Hello,

We make moulded and electronic components for toy brands, on our own lines and with our own toolroom. We now want a product of our own for phone and gift shops: a foldable mini camera quadcopter for beginners. It should send live pictures to a phone and travel in a coat pocket. The handset is a separate job.

We plan 200,000 a year. Folded, with its blades on, it must fit a box insert of 85 x 85 x 40 mm. Open, it should be no more than 130 mm wide or long over the blades, so that it can fly in a living room. Ready to fly, it should weigh less than 45 g. We want 0.09 h of flight on a charge, about 5.4 minutes. The user should be able to set the camera by hand from level to at least 35° down.

It will be used indoors, and outdoors on dry, still days. Beginners crash, so it should survive a fall of 1.5 m onto a hard floor. If an arm does break, our repair desk must be able to change it without soldering, and we want to stock as few different spares as possible.

Two things exist already. Our USB charging leads suit a single 3.7 V lithium-polymer pack with a BT2.0 plug, so the pack must come out. Our clip-on blade guards grip a block 5.4 mm wide that reaches 5.6 mm beyond each rotor's axis.

Its radios use the 2.4 GHz band and must pass EN 300 328.

The craft with its pack, but without handset or packaging, should cost us no more than 9 US dollars to make. We would rather pay once for good tools than every day for fiddly handwork.

Please send us a design that we can tool up from.

Regards,
Product manager

## Design

## What the box and the living room leave

Open, the craft may span 130 mm; folded, 85 mm. I place the rotors 70 mm apart in a square and give them 45 mm propellers. That makes 70 + 45 = 115 mm over the blades, with 25 mm between neighbouring discs.

I budget 34 g, but size the rotors for 38 g to allow for wire, solder and cement. Each rotor then hovers with 9.5 g.

Lift hardly loads the arms: 15 g at 18.7 mm from the pivot is under 3 N mm. The fall governs: 0.038 kg x 9.81 x 1.5 m = 0.56 J, or 0.14 J per foot if it lands square.

## Choices that set the layout

| Question | Chosen | Rejected, and why |
|---|---|---|
| Getting into the box | Four arms folding toward mid-body | Fixed arms still take over 100 mm with the blades turned to 45°. Rear arms folding straight back reach 49.6 mm behind centre, which makes 86.5 mm with the nose |
| Rotor size | 45 mm, direct drive | 65 mm rotors at this spacing span 135 mm. 30 mm rotors need 1.5 times the ideal hover power |
| Motor | Brushed coreless, 6 x 16 mm | Brushless motors need a three-phase controller each, which would strain the 9 dollars |
| Arm | Two halves joined along the beam | A one-piece hollow arm needs side cores, and its leads must be threaded |
| Video | Bought Wi-Fi module | Our own layout would add a second radio to develop for EN 300 328 |

The arms pivot at x ±19, y ±25.3 mm. They stand 31° off the cross axis and fold through 117°. Folded, the guard blocks of front and rear arms stay nearly 2 mm apart. With the blades turned to about 45° they lie side by side above the canopy, and the whole takes 73 x 73 x 32 mm.

## Lift from one small cell

The motor gives 0.68 mN m per ampere above its 0.11 A of idling.

- **Hover:** I estimate 23,000 rpm and 0.72 A, so 0.68 x 0.61 = 0.41 mN m against a rated 0.5. Back-EMF of 1.6 V plus 0.72 A x 1.2 ohm comes to 2.5 V, which leaves reserve below 3.7 V.
- **Full throttle:** about 15 g per rotor at 29,000 rpm and 1.1 A on a full cell. Four give 60 g, or 1.6 times 38 g.
- **Limit:** the controller holds each motor to 1.6 A, under the 2 A of its plug.

Four motors, the video module (0.25 A) and the electronics (0.06 A) draw 3.2 A. A 300 mAh cell lasts 0.3 / 3.2 = 0.094 h. It measures 20 x 32 x 7.5 mm and lies low in the belly, near the middle of the rotors.

## A fold that stays open

Each arm turns on a 2.5 mm aluminium pin between an upper lug on the frame and a lower lug on the belly. The fork leaves 0.1 mm above and below the arm. The pin runs through both lugs and an M1.6 screw seats on its end, so tightening cannot clamp the arm.

The fork's walls are the hard stops. A sprung leaf under the arm carries a bump that drops into a 0.35 mm dimple at each end of travel. I expect about 20 N mm to free it, still to be tested. The rotor's reaction at the current limit is only 1 N mm.

The arm is meant to be the weak link. Where the leaf is cut free, the beam is a U, 5.7 mm wide and 4.5 mm deep, with a section modulus near 10 mm³. At 40 MPa it carries 400 N mm, which is 28 N at the foot with a 14 mm lever from the lug's edge. It bends about half a millimetre by then and has taken up less than 0.01 J of its 0.14 J. A square landing can therefore bend it. A deeper beam would thicken the whole fork; I keep it slim and make the arm the replaceable part. The lugs above and below it, 1.4 and 1.6 mm thick, carry the same bending; they must be worked out, and thickened if they would break first. Before release, the rigid foot under each pod must become a soft one that stays below 28 N over its whole travel: 0.14 J / 28 N = 5 mm at a steady force, or 10 mm if the force climbs evenly from nothing. Landings on one or two feet may load an arm harder, and must be worked out before the foot is sized. Drop tests must settle its shape and rubber; it adds a piece to each arm and, as the pod stands only 6 mm off the floor, will use some of the 8 mm of height that the box leaves.

## Camera, cell and button

The camera hangs in a notch under the nose on two stubs. An O-ring on each, squeezed from 1 mm to 0.77 mm, holds the tilt by friction. Tabs on its back stop it at level and at 40° down.

The cell sits in a moulded bay whose roof keeps it from the board. A 1.5 mm foam pad, squeezed by a third, stops rattle. The door has two hooks behind and a hairpin latch in front, worked by a fingernail, so it needs neither a separate spring nor a screw.

The power button is a tongue cut free in the canopy, with a stem that reaches the switch.

## Pieces and how they are made

At 200,000 a year, moulding suits every plastic piece. To hold tool cost down, I shape them to leave straight mould halves without slides. The pod's vents, for example, run out at its floor.

| Piece | Material | Process | What it asks of the shape |
|---|---|---|---|
| Belly, frame, canopy | ABS | Injection moulding | Walls near 0.95 mm, draft, one seam |
| Battery door | ABS | Injection moulding | Latch gap open downward |
| Arm and pod, 4 each | ABS | Injection moulding | Parted along the beam |
| Camera housing and back | ABS | Injection moulding | Drawn along the line of sight |
| Tail lens | PC | Injection moulding | Ears behind the rim for glue |
| Propellers, 2 + 2 | PP | Injection moulding | Edges 0.4 mm thick |
| Pivot pins, 4 | Aluminium 5052-H32 | Cold heading, then drilling and tapping | Short knurl under a small head |
| Flight board | FR4 | Etched, placed, reflowed | Sockets underneath |
| Two pads | Foam | Die cutting | Flat outline |

Motors, cell, camera and video modules, switch, connectors, O-rings and screws are bought.

## Leads that pass through the fold

Each motor's two 0.55 mm leads leave the brush cap, rise in a duct on the pod, run inside the beam and pass round a sleeve that encloses the pin. A slack loop in the hull takes up the 5 mm that folding unwinds. How many folds the strands last is still to be tested. They end in a plug under the board.

Each antenna wire is pressed between two pairs of ribs on the frame's deck, which stand 0.05 mm closer than the wire is thick. On a plain deck its free end would need tape.

The video module gives off 0.9 W. It rests on its corners over a window in the deck, and air enters under the nose and leaves at the button slot and the tail. Dry use allows these openings.

## Building it and changing an arm

1. Press each motor into its arm in a jig, lay in the leads, which the jig holds taut round the sleeve, and cement on the pod.
2. Press the pins into the frame and fit the video module; turn the frame over and screw on the board.
3. Drop each arm onto its pin and press in its plug. Lay in the camera.
4. Lower the belly and drive two rear screws and four pivot screws.
5. Press both antenna wires between their ribs and connect the camera's flex lead on the open deck, then fit the canopy with three screws from below.
6. Fit the cell, door and propellers.

To change an arm, take out the cell, four shell screws and four pivot screws. With the belly off, the arm lifts from its pin and unplugs.

## Check against the brief

| Target | Verdict |
|---|---|
| Folded, 85 x 85 x 40 mm | Met: 73 x 73 x 32 mm, blades turned to about 45° |
| Open, 130 mm | Met: 115 mm |
| Under 45 g | Met by estimate: 34 g, and still met at 38 g |
| 0.09 h flight | To be tested: 0.094 h worked out, using the cell's full capacity. The target takes 96% of it; if the low-voltage stop comes sooner, the craft needs a larger cell and bay |
| Camera, level to 35° down | Met: 0 to 40° |
| 1.5 m fall | Missed when it lands square on its feet: an arm may bend. Other attitudes to be tested |
| Arm change without soldering | Met: plug and screws |
| Few spares | Met: one arm and one pod moulding for all corners; with motors, two kinds, one for each direction, and likewise two propellers |
| Charging leads | Met: removable 3.7 V pack with BT2.0 plug |
| Blade guards | Block made to size; grip to be tested |
| Dry, still air | Dry use needs no seals; control outdoors to be tested |
| Live pictures to a phone | To be tested: the bought module's range |
| Little fiddly handwork | Missed in part: motor leads and antennas are laid in by hand. A jig holds the motor leads, and moulded ribs grip both antenna wires without tape. Still open: printed antennas could replace the wires, and the time for the leads must be measured and put to you |
| EN 300 328 | To be tested |
| 200,000 a year | The processes suit it; cycle times to be tested |
| 9 dollars | Not costed; served by brushed motors, tools without slides and shared arms. Parts, moulding and assembly must be priced before tools are ordered |

Besides the arms, the video module's cooling is thin on the ground. With no draught from the rotors, the controller puts it to sleep after a minute. How hot it is by then, also straight after a flight, must still be measured.

The model still has the rigid feet. Tools for the pod must wait for the soft ones, and those for belly and frame for the sum on the lugs. The belly's must also wait for the test of flight time, which may call for a larger bay.

design.py (build123d, millimetres) builds the pieces and their assembly, and ends with product, the parts list, where each made piece names the folder of its shop programs. Its other words: bodies: what moves as one, the first standing still; joins: how the copies of a body hold; joints: a tree, each at 0 in the pose drawn; holds_by: the pair that keeps a setting, or hand, or load; stops: copies that meet at the end of a range; followers: pushed along until they touch; cables: drawn only; order: each copy with the way it comes from, and how far; show: about six seconds of the product at work; limbs: a latch, tab or flap that bends as part of its piece; yearly: how many are made in a year; spec: the ratings, loads, sizes and flows of such a product; turn: leaves its place by turning; drives: what moves each axis; balances: it walks, flies, swims or balances. Part 1 of 2:

FILE: design.py
"""Folding mini camera quadcopter. The nose points to -y, +x is the craft's left side, and the feet stand on z = 0."""

import math
from functools import cache

from build123d import *


WALL = 0.95
SEAM = 19.2  # belly meets frame, and pod meets arm
GAP = 0.1  # between mouldings that nest or run

# Folds and rotors
PIVOT_X, PIVOT_Y = 19, 25.3
ARM_LENGTH, ARM_SPLAY, FOLD = 18.7, 31, 117
ARM_WIDTH, ARM_LOW, ARM_TOP, ROOT_R = 5.7, 16.6, 21.1, 3.35
CHANNEL, KEY_X, LEAD_D = 3.2, 10, 0.55
SLEEVE_R, GROOVE_R, GROOVE_LOW, GROOVE_MOUTH = 2.25, 3.1, 18.85, 1.9  # the hub closes round the pin, and the leads lie in a groove outside it
LUG_LOW, LUG_TOP, PIN_SEAT, PIN_HEAD_D, PIN_HEAD_H = 14.9, 22.6, 23.2, 3.3, 0.5
PIN_D, PIN_KNURL, PIN_PLAY, LUG_PLAY, LEAD_IN = 2.5, 1.8, 0.15, 0.2, 0.35  # the knurl under the head bites into the frame's lug
PIN_LENGTH = PIN_SEAT - LUG_LOW  # through both lugs, so that its screw seats on metal and cannot squeeze the fork
PIN_SCREW, PIN_THREAD, PIN_TAPPED, PIN_DRILL, PIN_DRILLED = 3, 1.6, 3.7, 1.25, 4.6  # for an M1.6 x 3 screw from below
LEAF_ROOT, LEAF_TIP, LEAF_WIDTH, LEAF_T, LEAF_TIP_T = 13, 2.75, 2.2, 1.65, 0.95  # the detent's leaf tapers, for an even strain of 1.1% at most
DETENT_R, DETENT_FLANK, DIMPLE = 3.6, 50, 0.35  # 2.3 N at the dimple's rim hold an arm with about 20 N mm
DETENT_PRESET = 0.3  # the free leaf reaches this far past its dimple's floor, so it always presses
DETENT_H = GAP + DIMPLE + DETENT_PRESET

# Pods, with the seat of a 616 coreless motor: can 6 x 16, shaft 0.8
MOTOR_D, MOTOR_LENGTH, MOTOR_TOP, SHAFT_D, SHAFT_OUT = 6, 16, 25.05, 0.8, 5.6
MOTOR_LOW = MOTOR_TOP - MOTOR_LENGTH
SEAT_R, CRUSH_R, CRUSH_ANGLES = MOTOR_D / 2 + 0.03, MOTOR_D / 2 - 0.04, (58, -58, 150, -150)  # four crush ribs grip the can
POD_R, POD_LOW, CAP_TOP, COLLAR_R = 4.1, 6.1, 26, 4.65
VENT_WIDTH, VENT_TOP, VENT_ANGLES = 1.8, 13.8, (0, 115, -115)
DUCT_OUT, DUCT_WIDTH = 4.9, 3.2
GUARD_OUT, GUARD_WIDTH, GUARD_LOW, GUARD_TOP = 5.6, 5.4, 17.4, 20

# Propellers. Blade rows: radius, width in plan, thickness
PROP_D, HUB_D, HUB_LOW, HUB_TOP, BLADE_Z = 45, 3.6, 26.3, 31.7, 29.3
ROOT_PITCH, TIP_PITCH, BLADE_EDGE = 27, 12, 0.4
PROP_BORE, PROP_VENT = SHAFT_D - 0.05, 0.5  # the bore steps down where the shaft ends, which sets the height
BLADE = [(1, 2.4, 1), (3.5, 3.4, 0.95), (6, 4.5, 0.9), (9, 5.5, 0.9), (12, 6, 0.9), (15, 5.9, 0.9), (18, 5.1, 0.9), (20.3, 3.9, 0.9), (21.8, 2.4, 0.8), (PROP_D / 2, 0.9, 0.6)]

# Outlines of the left half from nose to tail: x, y, corner radius
CANOPY = [(10.1, -36.9, 0), (15.3, -30.3, 5), (15.3, -8, 0), (12.6, -3.9, 0), (8.1, 28.3, 3.8)]
FRAME_NOSE = [*CANOPY[:4], (12.2, 1, 0)]
WAIST = [(12.9, -3.9, 0), (13.5, 8, 0)]
HUMP = [(12, 3.8, 0), (15.5, 13.8, 2), (13.6, 36.3, 6)]
TAIL_RECESS = [(9, 14.5, 0), (11.7, 19, 3), (10.4, 31.3, 3.5)]
BELLY_RIM = [(10, -36.7, 0), (15.2, -30.3, 5), (15.2, -8, 0), *WAIST, *HUMP[1:]]
BELLY_HULL = [(10.9, -33.9, 0), (15.2, -28.1, 0), *BELLY_RIM[2:]]
FRAME_ROOM = [(13.2, -25.5, 0), (13.2, -8.7, 0), (10.6, -4.6, 0), (12.5, 8.2, 0), (14.5, 14, 2), (12.7, 35.3, 5)]
FRONT_LUG = [(12, -29.6, 0), (19.7, -30.7, 2), (22.7, -28.2, 2), (24, -24.9, 2), (22.7, -21.5, 2), (12, -15.6, 0)]
REAR_LUG = [(11, 13.6, 0), (23.2, 21.2, 2), (24.3, 25, 2), (22.9, 28.4, 2), (19.9, 30.4, 2), (11, 28.9, 0)]

# Crowned tops: height, y of the summit, radius across, radius along
CANOPY_CROWN = (27.9, -3, 90, 330)
HUMP_CROWN = (25.4, 12, 60, 170)
CANOPY_CREASE, FACET_SLOPE = 24, 0.66
DECK, LEDGE, HUMP_CREASE = 23, 21.3, 22.2
FLOOR, CHIN, BAND_LOW = 7.2, 12.4, 17.3
BUTTON_Y, BUTTON_D, BUTTON_NECK, BUTTON_ROOT, BUTTON_SLOT = 8, 6.9, 4, 14.4, 0.5
BUTTON_BEND = 2.1  # degrees, until the switch clicks
LENS_WIDTH, LENS_FRONT = 10.3, 33.65
GRILLE_X, GRILLE_PITCH, GRILLE_RIBS, GRILLE_FRONT, GRILLE_BACK, SHOULDER = 6.8, 1.15, 2, -34.2, -32.3, 16.2

# Camera
CAMERA_Y, CAMERA_Z, CAMERA_TILT = -29.6, 13.7, 10
CAMERA_A, CAMERA_B, CAMERA_FRONT, CAMERA_BACK = 6.2, 4.5, 4.9, 2.2
STUB_D, STUB_END, NOTCH_X = 2.1, 7.5, CAMERA_A + 0.2
RING_BORE, RING_CORD, RING_X = 2, 1, 6.95  # an O-ring on each stub holds the tilt
RING_SEAT_R = STUB_D / 2 + 0.77 * RING_CORD
SADDLE = RING_SEAT_R + 1  # half the width of the frame's saddles over the O-rings
SENSOR, SENSOR_DEPTH, BARREL_D = 5, 2.6, 3.9
CAMERA_FACE, BACK_T = CAMERA_FRONT - 2.1, 1  # the inside of the housing's front wall, and the back's thickness
TILT_DOWN, TAB_X, TAB_END, TAB_WIDTH, TAB_T = 40, 3.8, 5.7, 2.2, 1.2  # the tilt ends on two tabs

# Screws 1.4 x 6 for the shells and 1.4 x 4 for the board, thread forming
SCREW_LENGTH, BOARD_SCREW_LENGTH, SCREW_PILOT, SCREW_CLEAR, SCREW_WELL, BOSS_D = 6, 4, 1.1, 1.7, 3, 3.2
FRONT_SCREW, FRONT_SEAT = (10.2, -29), SEAM - 1
REAR_SCREW, REAR_SEAT, SPIGOT_LOW = (9.2, 30.8), 15.6, 16.6
NOSE_PLATE, NOSE_END = SEAM + 1, -34.5
TAIL_SCREW, TAIL_SEAT, DRIVER_HOLE = (0, 24.6), SEAM, 3.1  # driven through the hatch and a hole in the board

# Flight board, which hangs under the frame with its sockets on the underside
BOARD_Z, BOARD_T, BOARD_FRONT, BOARD_REAR, BOARD_TAIL_X, BOARD_TAB = 17.8, 0.8, -20, 26.5, 8.5, 29.6
BOARD_TOP = BOARD_Z + BOARD_T
BOARD = [(13.7, BOARD_FRONT, 1), (13.7, -9.4, 1), (11.2, -5.5, 1), (11.6, 8.5, 1), (13.7, 13, 1), (13.7, 17.5, 1),
         (BOARD_TAIL_X, 22, 1), (BOARD_TAIL_X, BOARD_REAR, 1), (3.8, BOARD_REAR, 1), (3.8, BOARD_TAB, 1)]
BOARD_SCREWS = [(-11.8, -11.5), (11.8, 15)]
BOARD_PEGS = [(-x, y) for x, y in BOARD_SCREWS]
SWITCH_Y, SWITCH_H, SWITCH_TRAVEL = 6.2, 2.5, 0.2
FRONT_SOCKET_X, REAR_SOCKET_Y, SOCKET_INSET = 7.5, 23.7, 0.4
BAROMETER, BAROMETER_BOSS, NOSE_LIGHT = (7.5, 1), BOARD_TOP + 3.15, (11.8, -16.8)
ANTENNA_PAD = (3, 17.3)
ANTENNA_GAP, ANTENNA_GRIPS = 0.44, [(-8, 8, 90), (-8, 2, 90), (8.8, -20, 90), (0, -25.4, 0)]  # ribs on the deck for the 0.5 wires: x, y, and the way the wire runs
BAROMETER_FOAM = (4, 4, 3)  # squeezed by a quarter

# Video module, over a window in the deck, and the vents that cool it
WIFI, WIFI_Y, WIFI_LAND = (14, 20, 0.8), -10.5, 2
WINDOW_X, WINDOW_FRONT, WINDOW_REAR = 8.3, -24.4, -1.2
INLET_X, INLET_Y, INLET = (8.9, 11.2), -18.2, (1.2, 4.6)
OUTLET_WIDTH, OUTLET_H = 9, 1.3

# Cell, and the bay whose walls and roof keep it from the board
CELL, CELL_Y, PLUG_LOW, PIGTAIL_Y = (20, 32, 7.5), 2.5, FLOOR + 1.1, 19.75
CELL_FRONT, CELL_END = CELL_Y - CELL[1] / 2, CELL_Y + CELL[1] / 2
BAY_X, BAY_FRONT, BAY_REAR, BAY_TOP, PLUG_GAP = CELL[0] / 2 + 0.4, CELL_FRONT - 0.4, CELL_END + 0.4, 16.7, 7.6
GUIDES_Y, GUIDE_TOP, GUIDE_T = (BAY_FRONT - WALL / 2, -9, 12, BAY_REAR + WALL / 2), 14.5, 1.2
CELL_PAD = (12, 20, 1.5)  # open-cell polyurethane of 5 kPa at most, squeezed by a third: 1.2 N

# Battery door, with two hooks behind and a hairpin latch in front
LATCH_X, LATCH_ROOT, LATCH_FACE, LATCH_BEND_Z, LATCH_BEND_R = 7, -15.2, -19, 14.2, 1.5
LATCH_BEND_Y = LATCH_ROOT - 0.1 - LATCH_BEND_R
BARB, LIP, NAIL_WIDTH, NAIL_DEPTH, HOOK = 0.7, 0.8, 10, 3, 1.4
HATCH_FRONT, HATCH_REAR, HATCH_TAIL_X = LATCH_FACE - GAP, 31.5, 6.4
HATCH = [(LATCH_X + 0.2, HATCH_FRONT, 0), (LATCH_X + 0.2, BAY_FRONT, 0), (BAY_X, BAY_FRONT, 0), (BAY_X, BAY_REAR + WALL, 0), (HATCH_TAIL_X, 23.5, 1), (HATCH_TAIL_X, HATCH_REAR, 1)]

# Molex Pico-EZmate for motors and video, BT2.0 for the cell: pitch, side wall, depth, height, how far the plug stands out. Housings without their contacts
EZMATE, BT2 = (1.2, 1.5, 4.5, 1.55, 0.1), (2, 2, 6, 3.4, 3)

ON_FLOOR = (Align.CENTER, Align.CENTER, Align.MIN)
CORNERS = {"front left": (1, -1), "front right": (-1, -1), "rear right": (-1, 1), "rear left": (1, 1)}


def pair(x, y):
    return [(x, y), (-x, y)]


def polar(length, angle):
    return Vector(length, 0).rotate(Axis.Z, angle)


def heading(side, end, folded=0):
    """The way an arm points, in degrees from +x."""
    angle = end * (ARM_SPLAY - folded)
    return angle if side > 0 else 180 - angle


def whole(half):
    return [*half, *((-x, y, r) for x, y, r in reversed(half))]


def outline(corners, inset=0, z=0):
    """The lines and arcs of an anticlockwise outline at height z, drawn in by inset."""
    points = [Vector(x, y, z) for x, y, _ in corners]
    ways = [(b - a).normalized() for a, b in zip(points, points[1:] + points[:1])]
    bends = []
    for point, (_, _, radius), before, after in zip(points, corners, ways[-1:] + ways, ways):
        turn = math.atan2(before.cross(after).Z, before.dot(after))
        corner = point + (before + after).rotate(Axis.Z, 90) * (inset / (1 + math.cos(turn)))
        leg = radius and max(radius - math.copysign(1, turn) * inset, 0.3) * math.tan(abs(turn) / 2)
        bends.append((corner - before * leg, before, corner + after * leg))
    edges = []
    for (start, way, end), following in zip(bends, bends[1:] + bends[:1]):
        if start != end:
            edges.append(Edge.make_tangent_arc(start, way, end))
        edges.append(Edge.make_line(end, following[0]))
    return edges


def facet(a, b):
    """The plane, cone or blend between two edges, one above the other."""
    if a.geom_type == GeomType.LINE:
        return Face(Wire.make_polygon([a @ 0, a @ 1, b @ 1, b @ 0]))
    if (a.arc_center - b.arc_center).cross(Vector(0, 0, 1)).length < 1e-7:
        return Face.revolve(Edge.make_line(a @ 0, b @ 0), math.degrees(a.length / a.radius), Axis(a.arc_center, (a % 0).cross(a % 1)))
    return Face.make_surface_from_curves(a, b)


def faceted(corners, *levels):
    """A solid with flat facets through levels of (z, inset)."""
    rings = [outline(corners, inset, z) for z, inset in levels]
    sides = [facet(a, b) for low, high in zip(rings, rings[1:]) for a, b in zip(low, high)]
    return Solid(Shell([Face(Wire(rings[0])), *sides, Face(Wire(rings[-1]))]))


def crown(top, summit, across, along, drop=0):
    """What lies under a doubly curved top, less drop."""
    spine, half = Axis((0, summit, top - along), (1, 0, 0)), 20
    sag = half**2 / (2 * across)
    with BuildPart() as solid:
        with BuildSketch(Plane.XZ.offset(-summit)):
            with BuildLine():
                arch = Bezier((-half, top - drop - sag), (0, top - drop + sag), (half, top - drop - sag))
                Polyline(arch @ 1, (half, top - 18), (-half, top - 18), arch @ 0)
            make_face()
        revolve(axis=spine, revolution_arc=30)
    return solid.part.rotate(spine, -15)


def peg(d, start, end, draft=1):
    """A round boss or core pin, d across at height end and wider toward start."""
    wide = d + 2 * abs(end - start) * math.tan(math.radians(draft))
    low, high = (wide, d) if start < end else (d, wide)
    with BuildPart() as solid:
        with Locations((0, 0, min(start, end))):
            if draft:
                Cone(low / 2, high / 2, abs(end - start), align=ON_FLOOR)
            else:
                Cylinder(d / 2, abs(end - start), align=ON_FLOOR)
    return solid.part


def rib(x0, x1, y0, y1, start, end, draft=1):
    """A block with these sides at height start, which narrows toward end."""
    corners = [(x0, y0, 0), (x1, y0, 0), (x1, y1, 0), (x0, y1, 0)]
    return faceted(corners, (start, 0), (end, abs(end - start) * math.tan(math.radians(draft))))


def both_sides(solid):
    return [solid, solid.mirror(Plane.YZ)]


def turned(*profile):
    """A body of revolution about z, from (r, z) corners."""
    with BuildPart() as solid:
        with BuildSketch(Plane.XZ):
            Polygon(*profile, align=None)
        revolve(axis=Axis.Z)
    return solid.part


def lead_in(d, mouth):
    """The chamfer at the upper end of a bore."""
    return peg(d, mouth, mouth - LEAD_IN, 45)


def pivots():
    return [(side * PIVOT_X, end * PIVOT_Y) for side, end in CORNERS.values()]


def fork(end, start, stop):
    """The room that a left arm sweeps between its lugs, with the window for its leads. Its two flanks are the stops."""
    spread, folded = heading(1, end), heading(1, end, FOLD)
    flanks = [polar(ARM_WIDTH / 2, spread + end * 90), polar(ARM_WIDTH / 2, folded - end * 90)]
    fan = [Vector(), flanks[0], flanks[0] + polar(12, spread), polar(14, (spread + folded) / 2), flanks[1] + polar(12, folded), flanks[1]]
    with BuildPart() as room:
        with BuildSketch(Plane.XY.offset(start)):
            with Locations((PIVOT_X, end * PIVOT_Y)):
                Circle(ROOT_R + 1.5 * GAP)
                Polygon(*fan[::-end], align=None)
                with Locations((-4, -end * 1.7)):
                    Rectangle(6, 3.4)
        extrude(amount=stop - start)
    return room.part


def upper_lug(corners, grow=0):
    return faceted(corners, (SEAM - 10 * grow, -grow), (LEDGE, 0.05 - grow), (LUG_TOP + grow, 0.75 - grow))


def ledge(corners, start=SEAM, grow=0):
    return faceted(whole(corners), (start, -grow), (LEDGE, 0.08 - grow), (DECK, 1.5 - grow))


# Each shell is its skin less its room: the mould's cavity forms the one, and its core the other.


def canopy_form(wall):
    rise = 4.5
    with BuildPart() as form:
        add(faceted(whole(CANOPY), (SEAM - wall, wall), (CANOPY_CREASE - wall / 3, wall + 0.15), (CANOPY_CREASE + rise - wall, wall + 0.15 + (rise - wall * 2 / 3) * FACET_SLOPE)))
        add(crown(*CANOPY_CROWN, wall), mode=Mode.INTERSECT)
    return form.part


@cache
def canopy_skin():
    with BuildPart() as skin:
        add(canopy_form(0))
        # Keyhole slot round the button
        with BuildSketch(Plane.XY.offset(DECK + 2)):
            with Locations((0, BUTTON_Y)):
                Circle(BUTTON_D / 2 + BUTTON_SLOT)
                Rectangle(BUTTON_NECK + 2 * BUTTON_SLOT, BUTTON_ROOT - BUTTON_Y, align=(Align.CENTER, Align.MIN))
                Circle(BUTTON_D / 2, mode=Mode.SUBTRACT)
                Rectangle(BUTTON_NECK, 10, align=(Align.CENTER, Align.MIN), mode=Mode.SUBTRACT)
        extrude(amount=4, mode=Mode.SUBTRACT)
    return skin.part


@cache
def canopy_room():
    with BuildPart() as room:
        add(canopy_form(WALL))
        # The rim follows the frame's lugs, ledges and deck
        add(both_sides(upper_lug(FRONT_LUG, GAP)))
        add(ledge([WAIST[0], (15.1, 40, 0)], SEAM - 1, GAP / 2))
        # Air outlet in the foot of the tail wall, button stem and screw bosses
        add(rib(-OUTLET_WIDTH / 2, OUTLET_WIDTH / 2, CANOPY[-1][1] - 2, CANOPY[-1][1] + 1, DECK - 0.5, DECK + OUTLET_H, 5))
        with Locations((0, SWITCH_Y)):
            add(peg(1.8, 28, BOARD_TOP + SWITCH_H + GAP), mode=Mode.SUBTRACT)
        with Locations(*pair(*FRONT_SCREW)):
            add(peg(BOSS_D - 0.2, 27, NOSE_PLATE), mode=Mode.SUBTRACT)
            add(peg(SCREW_PILOT - 0.05, NOSE_PLATE - 0.5, 25.4, 0.5))
        with Locations(TAIL_SCREW):
            add(peg(BOSS_D - 0.2, 28, TAIL_SEAT + 1, 0.6), mode=Mode.SUBTRACT)
            add(peg(SCREW_PILOT - 0.05, TAIL_SEAT, TAIL_SEAT + SCREW_LENGTH + 0.6, 0.5))
    return room.part


def make_canopy():
    with BuildPart() as canopy:
        add(canopy_skin())
        add(canopy_room(), mode=Mode.SUBTRACT)
    return canopy.part


@cache
def hump():
    with BuildPart() as form:
        add(faceted(whole(HUMP), (SEAM, 0), (HUMP_CREASE, 0.1), (26, 2.4)))
        add(crown(*HUMP_CROWN), mode=Mode.INTERSECT)
    return form.part


@cache
def frame_hollow():
    return faceted(whole(FRAME_ROOM), (SEAM - 1, 0), (LEDGE - 0.4, 0.1), (DECK - WALL, 1))


@cache
def frame_skin():
    with BuildPart() as skin:
        add(hump())
        add(faceted(whole(CANOPY), (DECK, 0), (26, -0.1)), mode=Mode.SUBTRACT)
        add(faceted(whole(TAIL_RECESS), (DECK, 0), (26, -0.3)), mode=Mode.SUBTRACT)
        add(ledge([WAIST[0], (WAIST[1][0] + 0.1, WAIST[1][1] + 2, 0)]))
        add(faceted(whole(FRAME_NOSE), (SEAM, WALL + 1.5 * GAP), (DECK, WALL + 3 * GAP)))
        for lug in (FRONT_LUG, REAR_LUG):
            add(both_sides(upper_lug(lug)))
        with Locations(*pivots()):
            add(turned((0, LUG_TOP - 0.5), (2.35, LUG_TOP - 0.5), (2.35, LUG_TOP), (1.8, PIN_SEAT), (0, PIN_SEAT)))
            add(peg(PIN_D - 0.02, PIN_SEAT + 1, ARM_TOP, 0), mode=Mode.SUBTRACT)
            add(peg(PIN_D - 0.02, PIN_SEAT, PIN_SEAT - LEAD_IN, 20), mode=Mode.SUBTRACT)
        # Nose plate, rear spigots, the cup for the canopy's tail boss, the saddles that squeeze the camera's O-rings and the tilt's stops
        add(faceted(whole([*CANOPY[:2], (CANOPY[1][0], -24.3, 0)]), (NOSE_PLATE, 2.1), (DECK + 1, 2)), mode=Mode.SUBTRACT)
        add(rib(-15, 15, CANOPY[0][1], NOSE_END, SEAM, DECK + 1, -1), mode=Mode.SUBTRACT)
        with Locations(*pair(*FRONT_SCREW)):
            add(peg(SCREW_CLEAR, SEAM, NOSE_PLATE, 0), mode=Mode.SUBTRACT)
        with Locations(*pair(*REAR_SCREW)):
            add(spigot())
        with Locations(TAIL_SCREW):
            add(peg(BOSS_D, DECK + 1, TAIL_SEAT + 1, 2), mode=Mode.SUBTRACT)
        add(board_posts())
        add(both_sides(rib(NOTCH_X, STUB_END + 0.15, CAMERA_Y - SADDLE, CAMERA_Y + SADDLE, SEAM + 0.5, CAMERA_Z + 0.2, 0.6)))
        add(across_nose(RING_SEAT_R, STUB_END + 0.5), mode=Mode.SUBTRACT)
        tab = Vector(TAB_END, TAB_T / 2).rotate(Axis.Z, TILT_DOWN)
        add(both_sides(rib(TAB_X - TAB_WIDTH / 2, TAB_X + TAB_WIDTH / 2, CAMERA_Y + tab.X - 1, FRAME_ROOM[0][1], SEAM + 0.5, CAMERA_Z + tab.Y, 0)))
        # The innermost rib of each cheek ends on the camera's shoulder
        add(both_sides(rib(NOTCH_X - GRILLE_PITCH, NOTCH_X - 1.5 * GAP, GRILLE_FRONT, GRILLE_BACK, SEAM + 0.5, SHOULDER, 0.6)))
        add(antenna_grips())
    return skin.part


def antenna_grips():
    """Pairs of ribs on the deck, a little closer than an antenna wire is thick."""
    side = rib(-0.4, 0.4, ANTENNA_GAP / 2, ANTENNA_GAP / 2 + 0.6, DECK - 0.2, DECK + 1, 0.6)
    return [Location((x, y, 0), angle) * half for x, y, angle in ANTENNA_GRIPS for half in (side, side.mirror(Plane.XZ))]


def spigot():
    return turned((0, DECK - 0.5), (BOSS_D / 2, DECK - 0.5), (BOSS_D / 2 - 0.05, SPIGOT_LOW + 0.3), (BOSS_D / 2 - 0.3, SPIGOT_LOW), (0, SPIGOT_LOW))


def board_posts():
    """Four posts under the deck carry the board: two take its screws, and two end in pegs that place it."""
    boss = peg(BOSS_D - 0.2, DECK - 0.5, BOARD_TOP, 0.6)
    post = turned((0, DECK - 0.5), (0, BOARD_Z - 0.4), (0.45, BOARD_Z - 0.4), (0.7, BOARD_Z), (0.7, BOARD_TOP), (1.15, BOARD_TOP), (1.2, DECK - 0.5))
    return [*(Pos(*at) * boss for at in BOARD_SCREWS), *(Pos(*at) * post for at in BOARD_PEGS)]


def lens_notch(grow=0):
    return rib(-LENS_WIDTH / 2 - grow, LENS_WIDTH / 2 + grow, LENS_FRONT - grow, 40, SEAM - 1, 26, 3)


@cache
def frame_room():
    with BuildPart() as room:
        add(frame_hollow())
        for end in (-1, 1):
            add(both_sides(fork(end, SEAM - 1, ARM_TOP + GAP)))
        for out, y0, y1 in ((15.2, -22.5, -18.8), (15.3, 17.8, 22.5), (14.5, 24.5, 28.2)):  # the lugs' roots are cored
            add(both_sides(rib(12, out, y0, y1, SEAM - 1, ARM_TOP + GAP)))
        add(lens_notch(GAP / 2))
        # Windows in the deck under the video module, for the button's stem and for the nose lights, and bosses for the foam and the screws
        with BuildSketch(Plane.XY.offset(DECK - 1.5)):
            with Locations((0, WINDOW_FRONT)):
                RectangleRounded(2 * WINDOW_X, WINDOW_REAR - WINDOW_FRONT, 1, align=(Align.CENTER, Align.MIN))
            with Locations((0, WIFI_Y)), GridLocations(WIFI[0] + WIFI_LAND, WIFI[1] - WIFI_LAND / 2, 2, 2):
                RectangleRounded(3 * WIFI_LAND, 1.5 * WIFI_LAND, 0.6, mode=Mode.SUBTRACT)  # lands for the module's corners
            with Locations((0, 10.5)):
                RectangleRounded(13, 15, 2)
            with Locations(*pair(NOSE_LIGHT[0] - 1, NOSE_LIGHT[1])):
                Circle(1.3)
        extrude(amount=1.5)
        with Locations(BAROMETER):
            add(peg(BOSS_D, DECK, BAROMETER_BOSS), mode=Mode.SUBTRACT)
        add(board_posts(), mode=Mode.SUBTRACT)
        for x, y in BOARD_SCREWS + BOARD_PEGS:
            add(rib(*sorted((x, 1.3 * x)), y - 0.55, y + 0.55, DECK, SEAM + 0.3), mode=Mode.SUBTRACT)
        with Locations(*BOARD_SCREWS):
            add(peg(SCREW_PILOT - 0.05, BOARD_Z, BOARD_Z + BOARD_SCREW_LENGTH + 0.5, 0.5))
        with Locations(*pair(*REAR_SCREW)):
            add(spigot(), mode=Mode.SUBTRACT)
            add(peg(SCREW_PILOT - 0.05, SPIGOT_LOW - 0.5, DECK - WALL, 0.5))
        with Locations(TAIL_SCREW):
            add(peg(BOSS_D + 2 * WALL + 0.05, DECK, TAIL_SEAT), mode=Mode.SUBTRACT)
            add(peg(SCREW_CLEAR, TAIL_SEAT, TAIL_SEAT + 1, 0))
    return room.part


def make_frame():
    with BuildPart() as frame:
        add(frame_skin())
        add(frame_room(), mode=Mode.SUBTRACT)
    return frame.part


def make_tail_lens():
    with BuildPart() as lens:
        add(hump())
        add(lens_notch(), mode=Mode.INTERSECT)
        add(rib(-LENS_WIDTH / 2 - 1.1, LENS_WIDTH / 2 + 1.1, LENS_FRONT + 0.3, 35.15, SEAM, LEDGE - 0.5))  # ears behind the wall
    return lens.part


def chin(lift):
    """What the rising underside of the nose cuts away."""
    with BuildPart() as cut:
        with BuildSketch(Plane.YZ):
            with Locations((lift / 4, lift)):
                Polygon((-40, 0), (-7, 0), (-31, CHIN), (-40, CHIN), align=None)
        extrude(amount=20, both=True)
    return cut.part


def camera_notch(grow=0, top=SEAM):
    return rib(-NOTCH_X - 0.1 - grow, NOTCH_X + 0.1 + grow, CAMERA_Y - CAMERA_FRONT - 0.95, CAMERA_Y + 5.2 + grow, FLOOR, top, 0.55)


@cache
def belly_skin():
    with BuildPart() as skin:
        add(faceted(whole(BELLY_HULL), (FLOOR, 2), (FLOOR + 1.2, 1.05), (BAND_LOW, 0.2)))
        add(chin(0), mode=Mode.SUBTRACT)
        add(faceted(whole(BELLY_RIM), (BAND_LOW, 0.2), (SEAM, 0)))
        for lug in (FRONT_LUG, REAR_LUG):
            add(both_sides(faceted(lug, (LUG_LOW, 0.8), (ARM_LOW - 0.5, 0.05), (SEAM, 0))))
        add(across_nose(RING_SEAT_R + WALL, STUB_END + 1.1))  # floor of the camera's sockets
        # Ribbed cheeks and their corner posts
        for k in range(GRILLE_RIBS):
            x = GRILLE_X + (k + 0.5) * GRILLE_PITCH
            add(both_sides(rib(x - 0.42, x + 0.42, GRILLE_FRONT, GRILLE_BACK, BAND_LOW + 0.3, CHIN + 0.2, 0.6)))
        add(both_sides(faceted([(9.4, -34.4, 0.8), (11.5, -34.4, 0.8), (11.7, -31, 0.8), (9.4, -31, 0.8)], (CHIN - 1.1, 0.5), (CHIN - 0.6, 0.15), (BAND_LOW + 0.3, 0))))
        add(camera_notch(), mode=Mode.SUBTRACT)
        # Hatch, cell bay and screw wells
        add(faceted(whole(HATCH), (FLOOR - 1, -0.05), (FLOOR + 1, 0)), mode=Mode.SUBTRACT)
        add([bay(), plug_gap()], mode=Mode.SUBTRACT)
        for at, seat in ((FRONT_SCREW, FRONT_SEAT), (REAR_SCREW, REAR_SEAT)):
            with Locations(*pair(*at)):
                add(peg(SCREW_WELL, FLOOR - 1, seat, 0.6), mode=Mode.SUBTRACT)
    return skin.part


def across_nose(radius, reach):
    """A cylinder on the camera's tilt axis."""
    with BuildPart() as solid:
        with Locations((0, CAMERA_Y, CAMERA_Z)):
            Cylinder(radius, 2 * reach, rotation=(0, 90, 0))
    return solid.part


def bay(wall=0):
    """The cell's room, or the outside of its end walls and roof. Its long sides are open to the hull."""
    with BuildPart() as solid:
        add(rib(-BAY_X, BAY_X, -40, 40, FLOOR + 1, BAY_TOP + wall, 2.2))
        add(rib(-20, 20, BAY_FRONT - wall, BAY_REAR + wall, FLOOR + 1, BAY_TOP + wall, 0.6), mode=Mode.INTERSECT)
    return solid.part


def plug_gap():
    """The gap in the bay's rear wall for the cell's plug and the pigtail."""
    return rib(-PLUG_GAP / 2, PLUG_GAP / 2, CELL_END - 0.5, BAY_REAR + WALL + 0.6, FLOOR + 1, BOARD_Z, 3)


@cache
def belly_room():
    with BuildPart() as room:
        add(faceted(whole(BELLY_HULL), (FLOOR + 1, 2.1), (FLOOR + 1.6, 2), (SEAM + 1, WALL)))
        add(chin(WALL), mode=Mode.SUBTRACT)
        add(faceted(whole([*BELLY_RIM[:2], (BELLY_RIM[1][0], -26, 0)]), (BAND_LOW + WALL, 1.15), (SEAM + 1, 1.05)))
        # Walls round the camera
        add(rib(-NOTCH_X - 2.5, NOTCH_X + 2.5, -35.8, CAMERA_Y + 4.1, FLOOR, BAND_LOW + WALL), mode=Mode.SUBTRACT)
        add(rib(-NOTCH_X - 1.2, NOTCH_X + 1.2, -30, CAMERA_Y + 6.3, FLOOR, CAMERA_Z - TAB_T / 2), mode=Mode.SUBTRACT)
        # Cell bay, and the ribs that tie its ends to the hull and guide the cell's sides
        add([bay(WALL), plug_gap()], mode=Mode.SUBTRACT)
        for y in GUIDES_Y:
            add(both_sides(rib(BAY_X - 1, 16, y - GUIDE_T / 2, y + GUIDE_T / 2, FLOOR, GUIDE_TOP, 0.6)), mode=Mode.SUBTRACT)
        # Notch for the fingernail that works the latch, and air inlets
        with BuildSketch(Plane.XY.offset(FLOOR)):
            with Locations((0, HATCH_FRONT)):
                RectangleRounded(NAIL_WIDTH, 2 * NAIL_DEPTH, 1)
            with Locations(*(at for x in INLET_X for at in pair(x, INLET_Y))):
                SlotOverall(INLET[1], INLET[0], rotation=90)
        extrude(amount=2.5)
        # Screw towers, tied to the walls
        with Locations(*pair(*FRONT_SCREW)):
            add(peg(SCREW_WELL + 2 * WALL + 0.1, FLOOR, SEAM, 0.6), mode=Mode.SUBTRACT)
            add(peg(SCREW_CLEAR, FRONT_SEAT, SEAM, 0))
        add(both_sides(rib(FRONT_SCREW[0] + 1, 15, FRONT_SCREW[1] - 2.2, FRONT_SCREW[1] + 1.6, FLOOR, SEAM - 0.5)), mode=Mode.SUBTRACT)
        add(both_sides(rib(REAR_SCREW[0] + 1, 15, REAR_SCREW[1] - 1.6, 36, FLOOR, REAR_SEAT)), mode=Mode.SUBTRACT)
        with Locations(*pair(*REAR_SCREW)):
            add(peg(BOSS_D + 2 * WALL, FLOOR, SEAM - 0.4, 0.6), mode=Mode.SUBTRACT)
            add(turned((0, REAR_SEAT), (SCREW_CLEAR / 2, REAR_SEAT), (SCREW_CLEAR / 2, SPIGOT_LOW), (BOSS_D / 2 + 0.05, SPIGOT_LOW), (BOSS_D / 2 + 0.1, SEAM), (0, SEAM)))
        # Slots for the frame's saddles, and under them the lower seats of the O-rings
        add(rib(-STUB_END - 0.3, STUB_END + 0.3, CAMERA_Y - SADDLE - 0.17, CAMERA_Y + SADDLE + 0.17, SEAM + 1, CAMERA_Z, 1.1))
        add(across_nose(RING_SEAT_R, STUB_END + 0.15))
        # Vents in the cheeks
        add(both_sides(Location((12.85, -31.3, 0), 51) * rib(-0.75, 0.75, 0, 1, SEAM, 15, 0.6)))
        # Forks, bores for the pins, and the dimples of the detents
        for end in (-1, 1):
            add(both_sides(fork(end, ARM_LOW - GAP, SEAM + 1)))
        with Locations(*pivots()):
            add(peg(PIN_D + LUG_PLAY, ARM_LOW, LUG_LOW, 0))
            add(lead_in(PIN_D + LUG_PLAY, ARM_LOW - GAP))
        for (side, end), pivot in zip(CORNERS.values(), pivots()):
            with Locations(*(Vector(pivot) + polar(DETENT_R, heading(side, end, folded)) for folded in (0, FOLD))):
                add(detent(-DETENT_PRESET))
    return room.part


def make_belly():
    with BuildPart() as belly:
        add(belly_skin())
        add(belly_room(), mode=Mode.SUBTRACT)
    return belly.part


def latch_width():
    return rib(-LATCH_X, LATCH_X, -25, -10, FLOOR, BOARD_Z, 3)


def hairpin(inset=0):
    """The outside of the latch's spring, or the gap between its legs."""
    r = LATCH_BEND_R - inset
    with BuildPart() as solid:
        with BuildSketch(Plane.YZ):
            with BuildLine():
                bend = ThreePointArc((LATCH_BEND_Y + r, LATCH_BEND_Z), (LATCH_BEND_Y, LATCH_BEND_Z + r), (LATCH_BEND_Y - r, LATCH_BEND_Z))
                Polyline(bend @ 1, (LATCH_FACE + inset, FLOOR), (LATCH_ROOT - inset, FLOOR), bend @ 0)
            make_face()
        extrude(amount=LATCH_X, both=True)
    return solid.part


def latch():
    """The barbs lie square on the belly's floor, so the cell's weight cannot cam them out. A fingernail pushes the lip back with 5 N, and pulls the door down by it."""
    low, tip = FLOOR + 1, HATCH_FRONT - BARB
    with BuildPart() as spring:
        add(hairpin())
        with BuildSketch(*(Plane.YZ.offset(x) for x in (NAIL_WIDTH / 2 + GAP, -LATCH_X))):
            Polygon((tip, low), (LATCH_FACE + 0.6, low), (LATCH_FACE + 0.6, low + 2.6), (tip, low + 0.4), align=None)
        extrude(amount=LATCH_X - NAIL_WIDTH / 2 - GAP)
        add(rib(0.5 - NAIL_WIDTH / 2, NAIL_WIDTH / 2 - 0.5, LATCH_FACE - LIP, LATCH_FACE + 0.5, FLOOR, low, 0))
        add(latch_width(), mode=Mode.INTERSECT)
    return spring.part


def make_battery_door():
    with BuildPart() as door:
        add(faceted(whole(HATCH), (FLOOR, GAP + 0.05), (FLOOR + 1, GAP + 0.1)))
        add(rib(-BAY_X, BAY_X, HATCH_FRONT - 1, LATCH_ROOT - WALL / 2, FLOOR, FLOOR + 1, 0), mode=Mode.SUBTRACT)
        add(latch())
        add(hairpin(WALL), mode=Mode.SUBTRACT)
        # Two hooks lie on the belly's floor, and ribs carry the cell's weight back to them
        add(both_sides(rib(PLUG_GAP / 2 - 0.5, HATCH_TAIL_X - 0.6, HATCH_REAR - 2.2, HATCH_REAR + HOOK, FLOOR + 1, FLOOR + 2.1, 3)))
        add(both_sides(rib(PLUG_GAP / 2 + 0.2, PLUG_GAP / 2 + 0.2 + WALL, BAY_REAR + WALL + 0.5, HATCH_REAR - 0.5, FLOOR + 0.5, FLOOR + 3.4)))
    return door.part


# Arm and pod: the origin lies under the pivot, and +x points to the motor


def detent(grow=0):
    height = DETENT_H + grow
    return turned((0, ARM_LOW - height), (0.2, ARM_LOW - height), (0.2 + height / math.tan(math.radians(DETENT_FLANK)), ARM_LOW), (0, ARM_LOW))


def beam(face):
    """Half of the beam with its round root, from the seam to its outer face."""
    with BuildPart() as half:
        with BuildSketch(Plane.XY.offset(SEAM)):
            Circle(ROOT_R)
            Rectangle(ARM_LENGTH, ARM_WIDTH, align=(Align.MIN, Align.CENTER))
        extrude(amount=face - SEAM)
        chamfer(half.faces().sort_by(Axis.Z)[-1 if face > SEAM else 0].edges(), 0.25)
    return half.part


def channel(floor, groove_floor):
    """The way for the leads along the beam and round the hub's sleeve, from the seam to these floors"""
    with BuildPart() as way:
        with BuildSketch(Plane.XY.offset(SEAM)):
            Rectangle(ARM_LENGTH, DUCT_WIDTH - 2 * WALL, align=(Align.MIN, Align.CENTER))
            Rectangle(ARM_LENGTH - DUCT_OUT, CHANNEL, align=(Align.MIN, Align.CENTER))
            Rectangle(SLEEVE_R, CHANNEL, align=(Align.MIN, Align.CENTER), mode=Mode.SUBTRACT)
        extrude(amount=floor - SEAM)
        with BuildSketch(Plane.XY.offset(SEAM)):
            Circle(GROOVE_R)
            with Locations((GROOVE_MOUTH, 0)):
                Rectangle(6, 10, align=(Align.MAX, Align.CENTER))
            Circle(SLEEVE_R - 0.02, mode=Mode.SUBTRACT)
        extrude(amount=groove_floor - SEAM)
    return way.part


def guard_boss(face):
    """The block that a clip-on propeller guard grips."""
    corners = [(ARM_LENGTH, -GUARD_WIDTH / 2, 0), (ARM_LENGTH + GUARD_OUT, -GUARD_WIDTH / 2, 1), (ARM_LENGTH + GUARD_OUT, GUARD_WIDTH / 2, 1), (ARM_LENGTH, GUARD_WIDTH / 2, 0)]
    return faceted(corners, (SEAM, 0), (face, 0.1))


@cache
def arm_skin():
    with BuildPart() as skin:
        add(beam(ARM_TOP))
        add(guard_boss(GUARD_TOP - 0.1))
        with Locations((ARM_LENGTH, 0)):
            add(turned((0, SEAM), (COLLAR_R - 0.15, SEAM), (COLLAR_R, SEAM + 0.15), (COLLAR_R - 0.05, GUARD_TOP - 0.2), (POD_R + 0.2, GUARD_TOP), (POD_R + 0.08, CAP_TOP - 0.25), (POD_R - 0.15, CAP_TOP), (0, CAP_TOP)))
        # Gussets over the guard's block
        with BuildSketch(*(Plane.XZ.offset(way * (GUARD_WIDTH / 2 - 0.65)) for way in (1, -1))):
            with Locations((ARM_LENGTH, SEAM)):
                Polygon((2, 0.3), (GUARD_OUT - 0.4, 0.3), (GUARD_OUT - 0.45, 1.2), (3.6, 3.6), (2, 3.6), align=None)
        extrude(amount=WALL / 2, both=True)
        add(keys())
        add(lead_in(PIN_D + PIN_PLAY, ARM_TOP), mode=Mode.SUBTRACT)
    return skin.part


def keys():
    """Two keys that clock the arm in the pod's channel"""
    inside = CHANNEL / 2 - 0.03
    key = rib(KEY_X, KEY_X + 2.2, inside - WALL, inside, SEAM, SEAM - 0.5, 3)
    root = rib(KEY_X, KEY_X + 2.2, inside - WALL, inside + 0.5, SEAM, ARM_TOP - 0.5, 0)
    return [key, root, key.mirror(Plane.XZ), root.mirror(Plane.XZ)]


def motor_seat(bottom):
    """The bore for the can from the seam to its bottom, with a lead-in and crush ribs"""
    inward = math.copysign(1, bottom - SEAM)
    with BuildPart() as bore:
        add(peg(2 * SEAT_R, SEAM, bottom, 0.55))
        with Locations(*(polar(CRUSH_R + 0.5, angle) for angle in CRUSH_ANGLES)):
            add(peg(1, SEAM, bottom, 0), mode=Mode.SUBTRACT)
        add(peg(2 * CRUSH_R - 0.1, SEAM, SEAM + inward * 0.8, 28))
    return bore.part


@cache
def arm_room():
    with BuildPart() as room:
        add(channel(ARM_TOP - WALL, ARM_TOP - WALL))
        add(keys(), mode=Mode.SUBTRACT)
        add(peg(PIN_D + PIN_PLAY, SEAM, ARM_TOP, 0))
        with Locations((ARM_LENGTH, 0)):
            add(motor_seat(MOTOR_TOP))
            add(peg(4.7, MOTOR_TOP, CAP_TOP, 0))
    return room.part


def make_arm():
    with BuildPart() as arm:
        add(arm_skin())
        add(arm_room(), mode=Mode.SUBTRACT)
    return arm.part


def vents():
    """Three slots that show the can. They run out at the pod's floor, so the mould needs no slides."""
    with BuildPart() as slot:
        with BuildSketch(Plane.YZ):
            Polygon((-VENT_WIDTH / 2 - 0.08, POD_LOW), (VENT_WIDTH / 2 + 0.08, POD_LOW), (VENT_WIDTH / 2 - 0.05, VENT_TOP), (-VENT_WIDTH / 2 + 0.05, VENT_TOP), align=None)
        extrude(amount=5)
        fillet(slot.edges().filter_by(Axis.X).group_by(Axis.Z)[-1], 0.6)
        split(bisect_by=Plane((2.8, 0, VENT_TOP), z_dir=(1, 0, -0.055)))
    return [Location((ARM_LENGTH, 0, 0), angle) * slot.part for angle in VENT_ANGLES]


@cache
def pod_skin():
    with BuildPart() as skin:
        with BuildSketch(Plane.XZ):
            with BuildLine():
                toe = RadiusArc((0, 0), (1.15, 1.15), -1.15)
                ankle = Polyline(toe @ 1, (1.25, 3.6), (1.6, 3.6))
                heel = RadiusArc(ankle @ 1, (2.3, 4.3), -0.7)
                sole = Polyline(heel @ 1, (2.35, POD_LOW), (POD_R - 0.65, POD_LOW))
                edge = RadiusArc(sole @ 1, (POD_R - 0.15, POD_LOW + 0.5), -0.5)
                Polyline(edge @ 1, (POD_R, SEAM - 0.8), (COLLAR_R - 0.05, SEAM - 0.6), (COLLAR_R, SEAM - 0.15), (COLLAR_R - 0.15, SEAM), (0, SEAM), (0, 0))
            make_face()
        leg = revolve(axis=Axis.Z, mode=Mode.PRIVATE)
        add(Pos(ARM_LENGTH, 0) * leg)
        add(beam(ARM_LOW))
        add(guard_boss(GUARD_LOW))
        duct = [(ARM_LENGTH - DUCT_OUT - 0.1, -DUCT_WIDTH / 2 - 0.1, 1), (ARM_LENGTH - 1, -DUCT_WIDTH / 2 - 0.1, 0), (ARM_LENGTH - 1, DUCT_WIDTH / 2 + 0.1, 0), (ARM_LENGTH - DUCT_OUT - 0.1, DUCT_WIDTH / 2 + 0.1, 1)]
        add(faceted(duct, (POD_LOW, 0.5), (POD_LOW + 0.5, 0.13), (ARM_LOW + 0.5, 0)))
        with Locations((DETENT_R, 0)):
            add(detent())
        add(vents(), mode=Mode.SUBTRACT)
    return skin.part


@cache
def pod_room():
    floor = POD_LOW + WALL
    with BuildPart() as room:
        with Locations((ARM_LENGTH, 0)):
            add(motor_seat(MOTOR_LOW - 0.2))
            add(turned((0, 4.6), (1.35, 4.6), (1.45, floor), (CRUSH_R - 0.06, floor), (CRUSH_R - 0.02, MOTOR_LOW - 0.2), (0, MOTOR_LOW - 0.2)))
        # Two ledges back the brush cap while a propeller is pressed on
        with Locations(*(Location((ARM_LENGTH, 0, 0), angle) for angle in CRUSH_ANGLES[:2])):
            add(rib(1.9, 3.3, -WALL / 2, WALL / 2, floor - 0.3, MOTOR_LOW - 0.2), mode=Mode.SUBTRACT)
        add(rib(ARM_LENGTH - DUCT_OUT + WALL - 0.1, ARM_LENGTH - 1, -0.8, 0.8, SEAM, floor, 0.55))
        add(channel(ARM_LOW + LEAF_T, GROOVE_LOW))
        add(peg(PIN_D + PIN_PLAY, SEAM, ARM_LOW, 0))
        # The slot that frees the detent's leaf, and the leaf's taper
        with BuildSketch(Plane.XY.offset(ARM_LOW)):
            with Locations((LEAF_ROOT, 0)):
                Rectangle(LEAF_ROOT - SLEEVE_R, CHANNEL, align=(Align.MAX, Align.CENTER))
                Rectangle(LEAF_ROOT - LEAF_TIP, LEAF_WIDTH, align=(Align.MAX, Align.CENTER), mode=Mode.SUBTRACT)
        extrude(amount=LEAF_T)
        with BuildSketch(Plane.XZ):
            Polygon((LEAF_TIP, ARM_LOW + LEAF_TIP_T), (LEAF_ROOT, ARM_LOW + LEAF_T), (LEAF_TIP, ARM_LOW + LEAF_T), align=None)
        extrude(amount=LEAF_WIDTH / 2, both=True)
        add(vents(), mode=Mode.SUBTRACT)
    return room.part


def make_pod():
    with BuildPart() as pod:
        add(pod_skin())
        add(pod_room(), mode=Mode.SUBTRACT)
    return pod.part


PIN_PROFILE = [(0, -PIN_LENGTH), (PIN_D / 2 - 0.1, -PIN_LENGTH), (PIN_D / 2, 0.3 - PIN_LENGTH), (PIN_D / 2, 0), (PIN_HEAD_D / 2, 0), (PIN_HEAD_D / 2, PIN_HEAD_H - 0.2), (PIN_HEAD_D / 2 - 0.2, PIN_HEAD_H), (0, PIN_HEAD_H)]


def make_pivot_pin():
    with BuildPart() as pin:
        add(turned(*PIN_PROFILE))
        with Locations((0, 0, -PIN_LENGTH)):
            add(turned((0, 0), (PIN_THREAD / 2, 0), (PIN_THREAD / 2, PIN_TAPPED), (PIN_DRILL / 2, PIN_TAPPED), (PIN_DRILL / 2, PIN_DRILLED), (0, PIN_DRILLED + 0.3 * PIN_DRILL)), mode=Mode.SUBTRACT)
    return pin.part


def blade_slope(radius):
    """How steeply an anticlockwise blade rises toward its leading edge."""
    return math.tan(math.radians(ROOT_PITCH + (TIP_PITCH - ROOT_PITCH) * 2 * radius / PROP_D))


@cache
def make_propeller_ccw():
    r = HUB_D / 2
    with BuildPart() as blade:
        for radius, width, thickness in BLADE:
            y, rise, edge = width / 2, width / 2 * blade_slope(radius), BLADE_EDGE / 2
            with BuildSketch(Plane((radius, 0, BLADE_Z), x_dir=(0, 1, 0), z_dir=(1, 0, 0))):
                with BuildLine():
                    back = ThreePointArc((y, rise + edge), (0, thickness - edge - 0.05), (-y, edge - rise))
                    face = ThreePointArc((-y, -edge - rise), (0, -edge - 0.05), (y, rise - edge))
                    Line(back @ 1, face @ 0)
                    Line(face @ 1, back @ 0)
                make_face()
        loft()
    with BuildPart() as propeller:
        with BuildSketch(Plane.XZ):
            with BuildLine():
                stem = Polyline((0, HUB_TOP), (0, HUB_LOW), (r - 0.25, HUB_LOW), (r - 0.2, BLADE_Z - 1.3), (r, BLADE_Z - 1.1), (r, HUB_TOP - 1.3))
                dome = RadiusArc(stem @ 1, (r - 1.3, HUB_TOP), -1.3)
                Line(dome @ 1, stem @ 0)
            make_face()
        revolve(axis=Axis.Z)
        with PolarLocations(0, 2):
            add(blade.part)
        add(propeller_bore(), mode=Mode.SUBTRACT)
    return propeller.part


def propeller_bore():
    r, seat = PROP_BORE / 2, MOTOR_TOP + SHAFT_OUT
    return turned((0, HUB_LOW), (r + 0.25, HUB_LOW), (r, HUB_LOW + 0.35), (r, seat), (PROP_VENT / 2, seat), (PROP_VENT / 2, HUB_TOP), (0, HUB_TOP))


def make_propeller_cw():
    with BuildPart() as propeller:
        add(make_propeller_ccw().mirror(Plane.XZ))
    return propeller.part


# Camera: the origin lies on the tilt axis, and +z is the way it looks


def oval(*levels):
    """A solid through ovals of the housing's shape, at levels of (z, inset)."""
    with BuildPart() as solid:
        for z, inset in levels:
            with BuildSketch(Plane.XY.offset(z)):
                Ellipse(CAMERA_A - inset, CAMERA_B - inset)
        loft(ruled=True)
    return solid.part


@cache
def camera_skin():
    with BuildPart() as skin:
        add(oval((-CAMERA_BACK, 0.05), (0, 0), (CAMERA_FRONT - 1, 0.08), (CAMERA_FRONT - 0.35, 0.3), (CAMERA_FRONT, 0.8)))
        add(oval((CAMERA_FACE + WALL, 1.95), (CAMERA_FRONT + 0.5, 1.7)), mode=Mode.SUBTRACT)
        with BuildPart(mode=Mode.ADD) as stubs:
            Cylinder(STUB_D / 2, 2 * STUB_END, rotation=(0, 90, 0))
            chamfer(stubs.edges().filter_by(GeomType.CIRCLE), 0.25)
    return skin.part


@cache
def camera_room():
    with BuildPart() as room:
        add(oval((-CAMERA_BACK, WALL), (-CAMERA_BACK + 1.5, WALL), (CAMERA_FACE, WALL + 0.06)))
        add(both_sides(rib(SENSOR / 2 + GAP, SENSOR / 2 + GAP + 1.05, -1.2, 1.2, CAMERA_FACE + 0.3, CAMERA_FACE - 1.8)), mode=Mode.SUBTRACT)
        add(peg(BARREL_D + 2 * GAP, CAMERA_FACE, CAMERA_FACE + WALL, 0))
    return room.part


def make_camera_housing():
    with BuildPart() as housing:
        add(camera_skin())
        add(camera_room(), mode=Mode.SUBTRACT)
    return housing.part


def make_camera_back():
    with BuildPart() as back:
        add(oval((-CAMERA_BACK - BACK_T, 0.6), (-CAMERA_BACK, 0.05)))
        add(oval((-CAMERA_BACK, WALL + GAP / 2), (-CAMERA_BACK + 1.1, WALL + GAP / 2), (-CAMERA_BACK + 1.4, WALL + 0.2)))
        add(oval((-CAMERA_BACK, 2 * WALL + 0.25), (0, 2 * WALL + 0.2)), mode=Mode.SUBTRACT)
        add(both_sides(rib(TAB_X - TAB_WIDTH / 2, TAB_X + TAB_WIDTH / 2, -TAB_T / 2, TAB_T / 2, -CAMERA_BACK - 0.5, -TAB_END, 0)))
        with Locations((0, 1.1, -CAMERA_BACK)):
            Box(5, 1, 2 * BACK_T, mode=Mode.SUBTRACT)  # slot for the flex lead
    return back.part


def make_camera_module():
    with BuildPart() as module:
        with Locations((0, 0, CAMERA_FACE - SENSOR_DEPTH)):
            Box(SENSOR, SENSOR, SENSOR_DEPTH, align=ON_FLOOR)
        r, front = BARREL_D / 2, CAMERA_FRONT - 0.2
        add(turned((0, CAMERA_FACE), (r, CAMERA_FACE), (r, front - 0.2), (r - 0.2, front), (1, front), (0.8, front - 0.2), (0.8, front - 0.8), (0, front - 0.8)))
    return module.part


def make_camera_lens():
    with BuildPart() as lens:
        with Locations((0, 0, CAMERA_FRONT - 1)):
            Cylinder(0.8, 0.75, align=ON_FLOOR)
        fillet(lens.edges().sort_by(Axis.Z)[-1], 0.3)
    return lens.part


def make_o_ring():
    with BuildPart() as ring:
        Torus((RING_BORE + RING_CORD) / 2, RING_CORD / 2)
    return ring.part

def make_motor():
    """Can, brush cap, bearing tube, bushes and magnet, with the can's face at z = 0."""
    r, bore, low = MOTOR_D / 2, SHAFT_D / 2 + 0.02, -MOTOR_LENGTH
    with BuildPart() as motor:
        add(turned((0, low), (r - 0.15, low), (r, low + 0.15), (r, -0.2), (r - 0.2, 0), (1, 0), (1, 0.3), (bore, 0.3), (bore, -1.5), (0.7, -1.5), (0.7, -10), (bore, -10), (bore, -11.5),
                   (2, -11.5), (2, -1.6), (1.1, -1.6), (1.1, -0.4), (r - 0.35, -0.4), (r - 0.35, low + 2.2), (0.85, low + 2.2), (0.85, low + 1), (0, low + 1)))
    return motor.part


def make_motor_rotor():
    """Shaft, commutator and ironless cup winding."""
    r, low = SHAFT_D / 2, 1.05 - MOTOR_LENGTH
    with BuildPart() as rotor:
        add(turned((0, low), (r, low), (r, low + 0.3), (0.8, low + 0.3), (0.8, -13), (2.5, -13), (2.5, -1.2), (2.15, -1.2), (2.15, -12), (r, -12), (r, SHAFT_OUT - 0.05), (r - 0.05, SHAFT_OUT), (0, SHAFT_OUT)))
    return rotor.part




def make_flight_board():
    with BuildPart() as board:
        with BuildSketch():
            add(Face(Wire(outline(whole(BOARD)))))
            with Locations(*BOARD_SCREWS, *BOARD_PEGS):
                Circle(SCREW_CLEAR / 2, mode=Mode.SUBTRACT)
            with Locations(TAIL_SCREW):
                Circle(DRIVER_HOLE / 2, mode=Mode.SUBTRACT)
        extrude(amount=BOARD_T)
    return board.part


def plug_tongue(series, poles, tight=0):
    """The part of a plug that enters its socket, with its key. The socket's mouth lies at y = 0 and faces +y."""
    pitch, side, depth, height, _ = series
    with BuildPart() as tongue:
        with BuildSketch(Plane.XZ):
            with Locations((0, height / 2)):
                Rectangle((poles - 1) * pitch + 2 * side - 1 + tight, height - 1.2)
            with Locations((0, height - 0.6)):
                Rectangle(0.8, 0.6)
        extrude(amount=depth - 3)
    return tongue.part


def socket(series, poles):
    pitch, side, depth, height, _ = series
    with BuildPart() as housing:
        Box((poles - 1) * pitch + 2 * side, depth, height, align=(Align.CENTER, Align.MAX, Align.MIN))
        add(plug_tongue(series, poles), mode=Mode.SUBTRACT)
    return housing.part


def plug(series, poles):
    pitch, side, _, height, grip = series
    with BuildPart() as housing:
        with Locations((0, 0, height / 2)):
            Box((poles - 1) * pitch + 2 * side, grip, height - 0.4, align=(Align.CENTER, Align.MIN, Align.CENTER))
        add(plug_tongue(series, poles, 0.02))
    return housing.part


def flat_plug(poles, tight=0.02):
    """A plug that is pressed straight down into its socket. Its leads leave toward +y, and the nose round them is its key."""
    pitch, side, depth, height, grip = EZMATE
    width = (poles - 1) * pitch + 2 * side
    with BuildPart() as housing:
        with BuildSketch(Plane.XY.offset(0.25)):
            with Locations((0, -0.4)):
                Rectangle(width - 0.8 + tight, depth - 1.2 + tight, align=(Align.CENTER, Align.MAX))
        extrude(amount=height - 0.25)
        with Locations((0, grip, 0.45)):
            Box(width - 2, 1, height - 0.45, align=(Align.CENTER, Align.MAX, Align.MIN))
    return housing.part


def flat_socket(poles):
    """Surface-mounted, so nothing stands through the board."""
    pitch, side, depth, height, _ = EZMATE
    with BuildPart() as housing:
        Box((poles - 1) * pitch + 2 * side, depth, height - 0.15, align=(Align.CENTER, Align.MAX, Align.MIN))
        add(flat_plug(poles, 0), mode=Mode.SUBTRACT)
    return housing.part


def make_motor_socket():
    return flat_socket(2)


def make_motor_plug():
    return flat_plug(2)


def make_video_socket():
    return flat_socket(4)


def make_video_plug():
    return flat_plug(4)


def make_battery_socket():
    return socket(BT2, 2)


def make_battery_plug():
    return plug(BT2, 2)


def make_power_switch():
    with BuildPart() as switch:
        Box(4.2, 3.2, 1.8, align=ON_FLOOR)
        add(turned((0, 0.9 - SWITCH_TRAVEL), (1.25, 0.9 - SWITCH_TRAVEL), (1.25, 1.4), (1.03, 1.4), (1.03, 1.8), (0, 1.8)), mode=Mode.SUBTRACT)
    return switch.part


def make_switch_plunger():
    with BuildPart() as plunger:
        add(turned((0, 0.9), (1.2, 0.9), (1.2, 1.4), (1, 1.4), (1, SWITCH_H), (0, SWITCH_H)))
    return plunger.part


def make_barometer():
    with BuildPart() as chip:
        Box(2.5, 2, 0.95, align=ON_FLOOR)
    return chip.part


def make_cell():
    with BuildPart() as cell:
        Box(*CELL, align=ON_FLOOR)
        fillet(cell.edges().filter_by(Axis.Y), 1.8)
    return cell.part


def pad(size):
    with BuildPart() as foam:
        with BuildSketch():
            RectangleRounded(*size[:2], 1)
        extrude(amount=size[2])
    return foam.part


def make_cell_pad():
    return pad(CELL_PAD)


def make_barometer_foam():
    return pad(BAROMETER_FOAM)


def make_video_module():
    with BuildPart() as module:
        Box(*WIFI, align=ON_FLOOR)
        with Locations((0, 3.5, WIFI[2])):
            Box(10, 10, 1.5, align=ON_FLOOR)  # radio, under its shield
        with Locations((0, -6.5, WIFI[2])):
            Box(8, 3, 1.2, align=ON_FLOOR)  # socket for the camera's flex lead
        with Locations((-3, -3.2, WIFI[2]), (3, -3.2, WIFI[2])):
            Box(3.2, 2.5, 0.8, align=ON_FLOOR)  # crystal and regulator
    return module.part


def cross_head(*profile):
    with BuildPart() as screw:
        add(turned(*profile))
        with Locations((0, 0, 0.55)):
            Box(1.4, 0.35, 1, align=ON_FLOOR, mode=Mode.SUBTRACT)
            Box(0.35, 1.4, 1, align=ON_FLOOR, mode=Mode.SUBTRACT)
    return screw.part


def plastics_screw(length):
    """Pan-head screw for plastics, 1.4 across."""
    return cross_head((0, -length), (0.15, -length), (0.7, 1.1 - length), (0.7, 0), (1.35, 0), (1.35, 0.67), (0.95, 1.16), (0, 1.16))


def make_screw():
    return plastics_screw(SCREW_LENGTH)


def make_board_screw():
    return plastics_screw(BOARD_SCREW_LENGTH)


def make_pivot_screw():
    """Pan-head screw ISO 7045 M1.6 x 3, with a nylon locking patch"""
    return cross_head((0, -PIN_SCREW), (0.6, -PIN_SCREW), (0.8, 0.2 - PIN_SCREW), (0.8, 0), (1.6, 0), (1.6, 0.55), (1, 1.3), (0, 1.3))


def arm_place(corner):
    side, end = CORNERS[corner]
    return Location((side * PIVOT_X, end * PIVOT_Y, 0), heading(side, end))


def under_board(x, y, angle):
    return Location((x, y, BOARD_Z), angle) * Rot(0, 180, 0)


def socket_place(corner):
    side, end = CORNERS[corner]
    if end < 0:
        return under_board(side * FRONT_SOCKET_X, BOARD_FRONT + SOCKET_INSET, 180)
    return under_board(side * (BOARD_TAIL_X - SOCKET_INSET), REAR_SOCKET_Y, -90 * side)


def spot(place, *point):
    return list((place * Pos(*point)).position)


def way(place, *direction):
    return list(Vector(spot(place, *direction)) - place.position)


def rotor_at(corner, z=0):
    return spot(arm_place(corner), ARM_LENGTH, 0, z)


def pole(body, place, series, offset, sense):
    """Where a wire meets a plug, offset in pitches from its middle; sense 1 leaves it, and -1 arrives."""
    pitch, _, _, height, grip = series
    return [body, spot(place, offset * pitch, grip, height / 2), way(place, 0, sense, 0)]
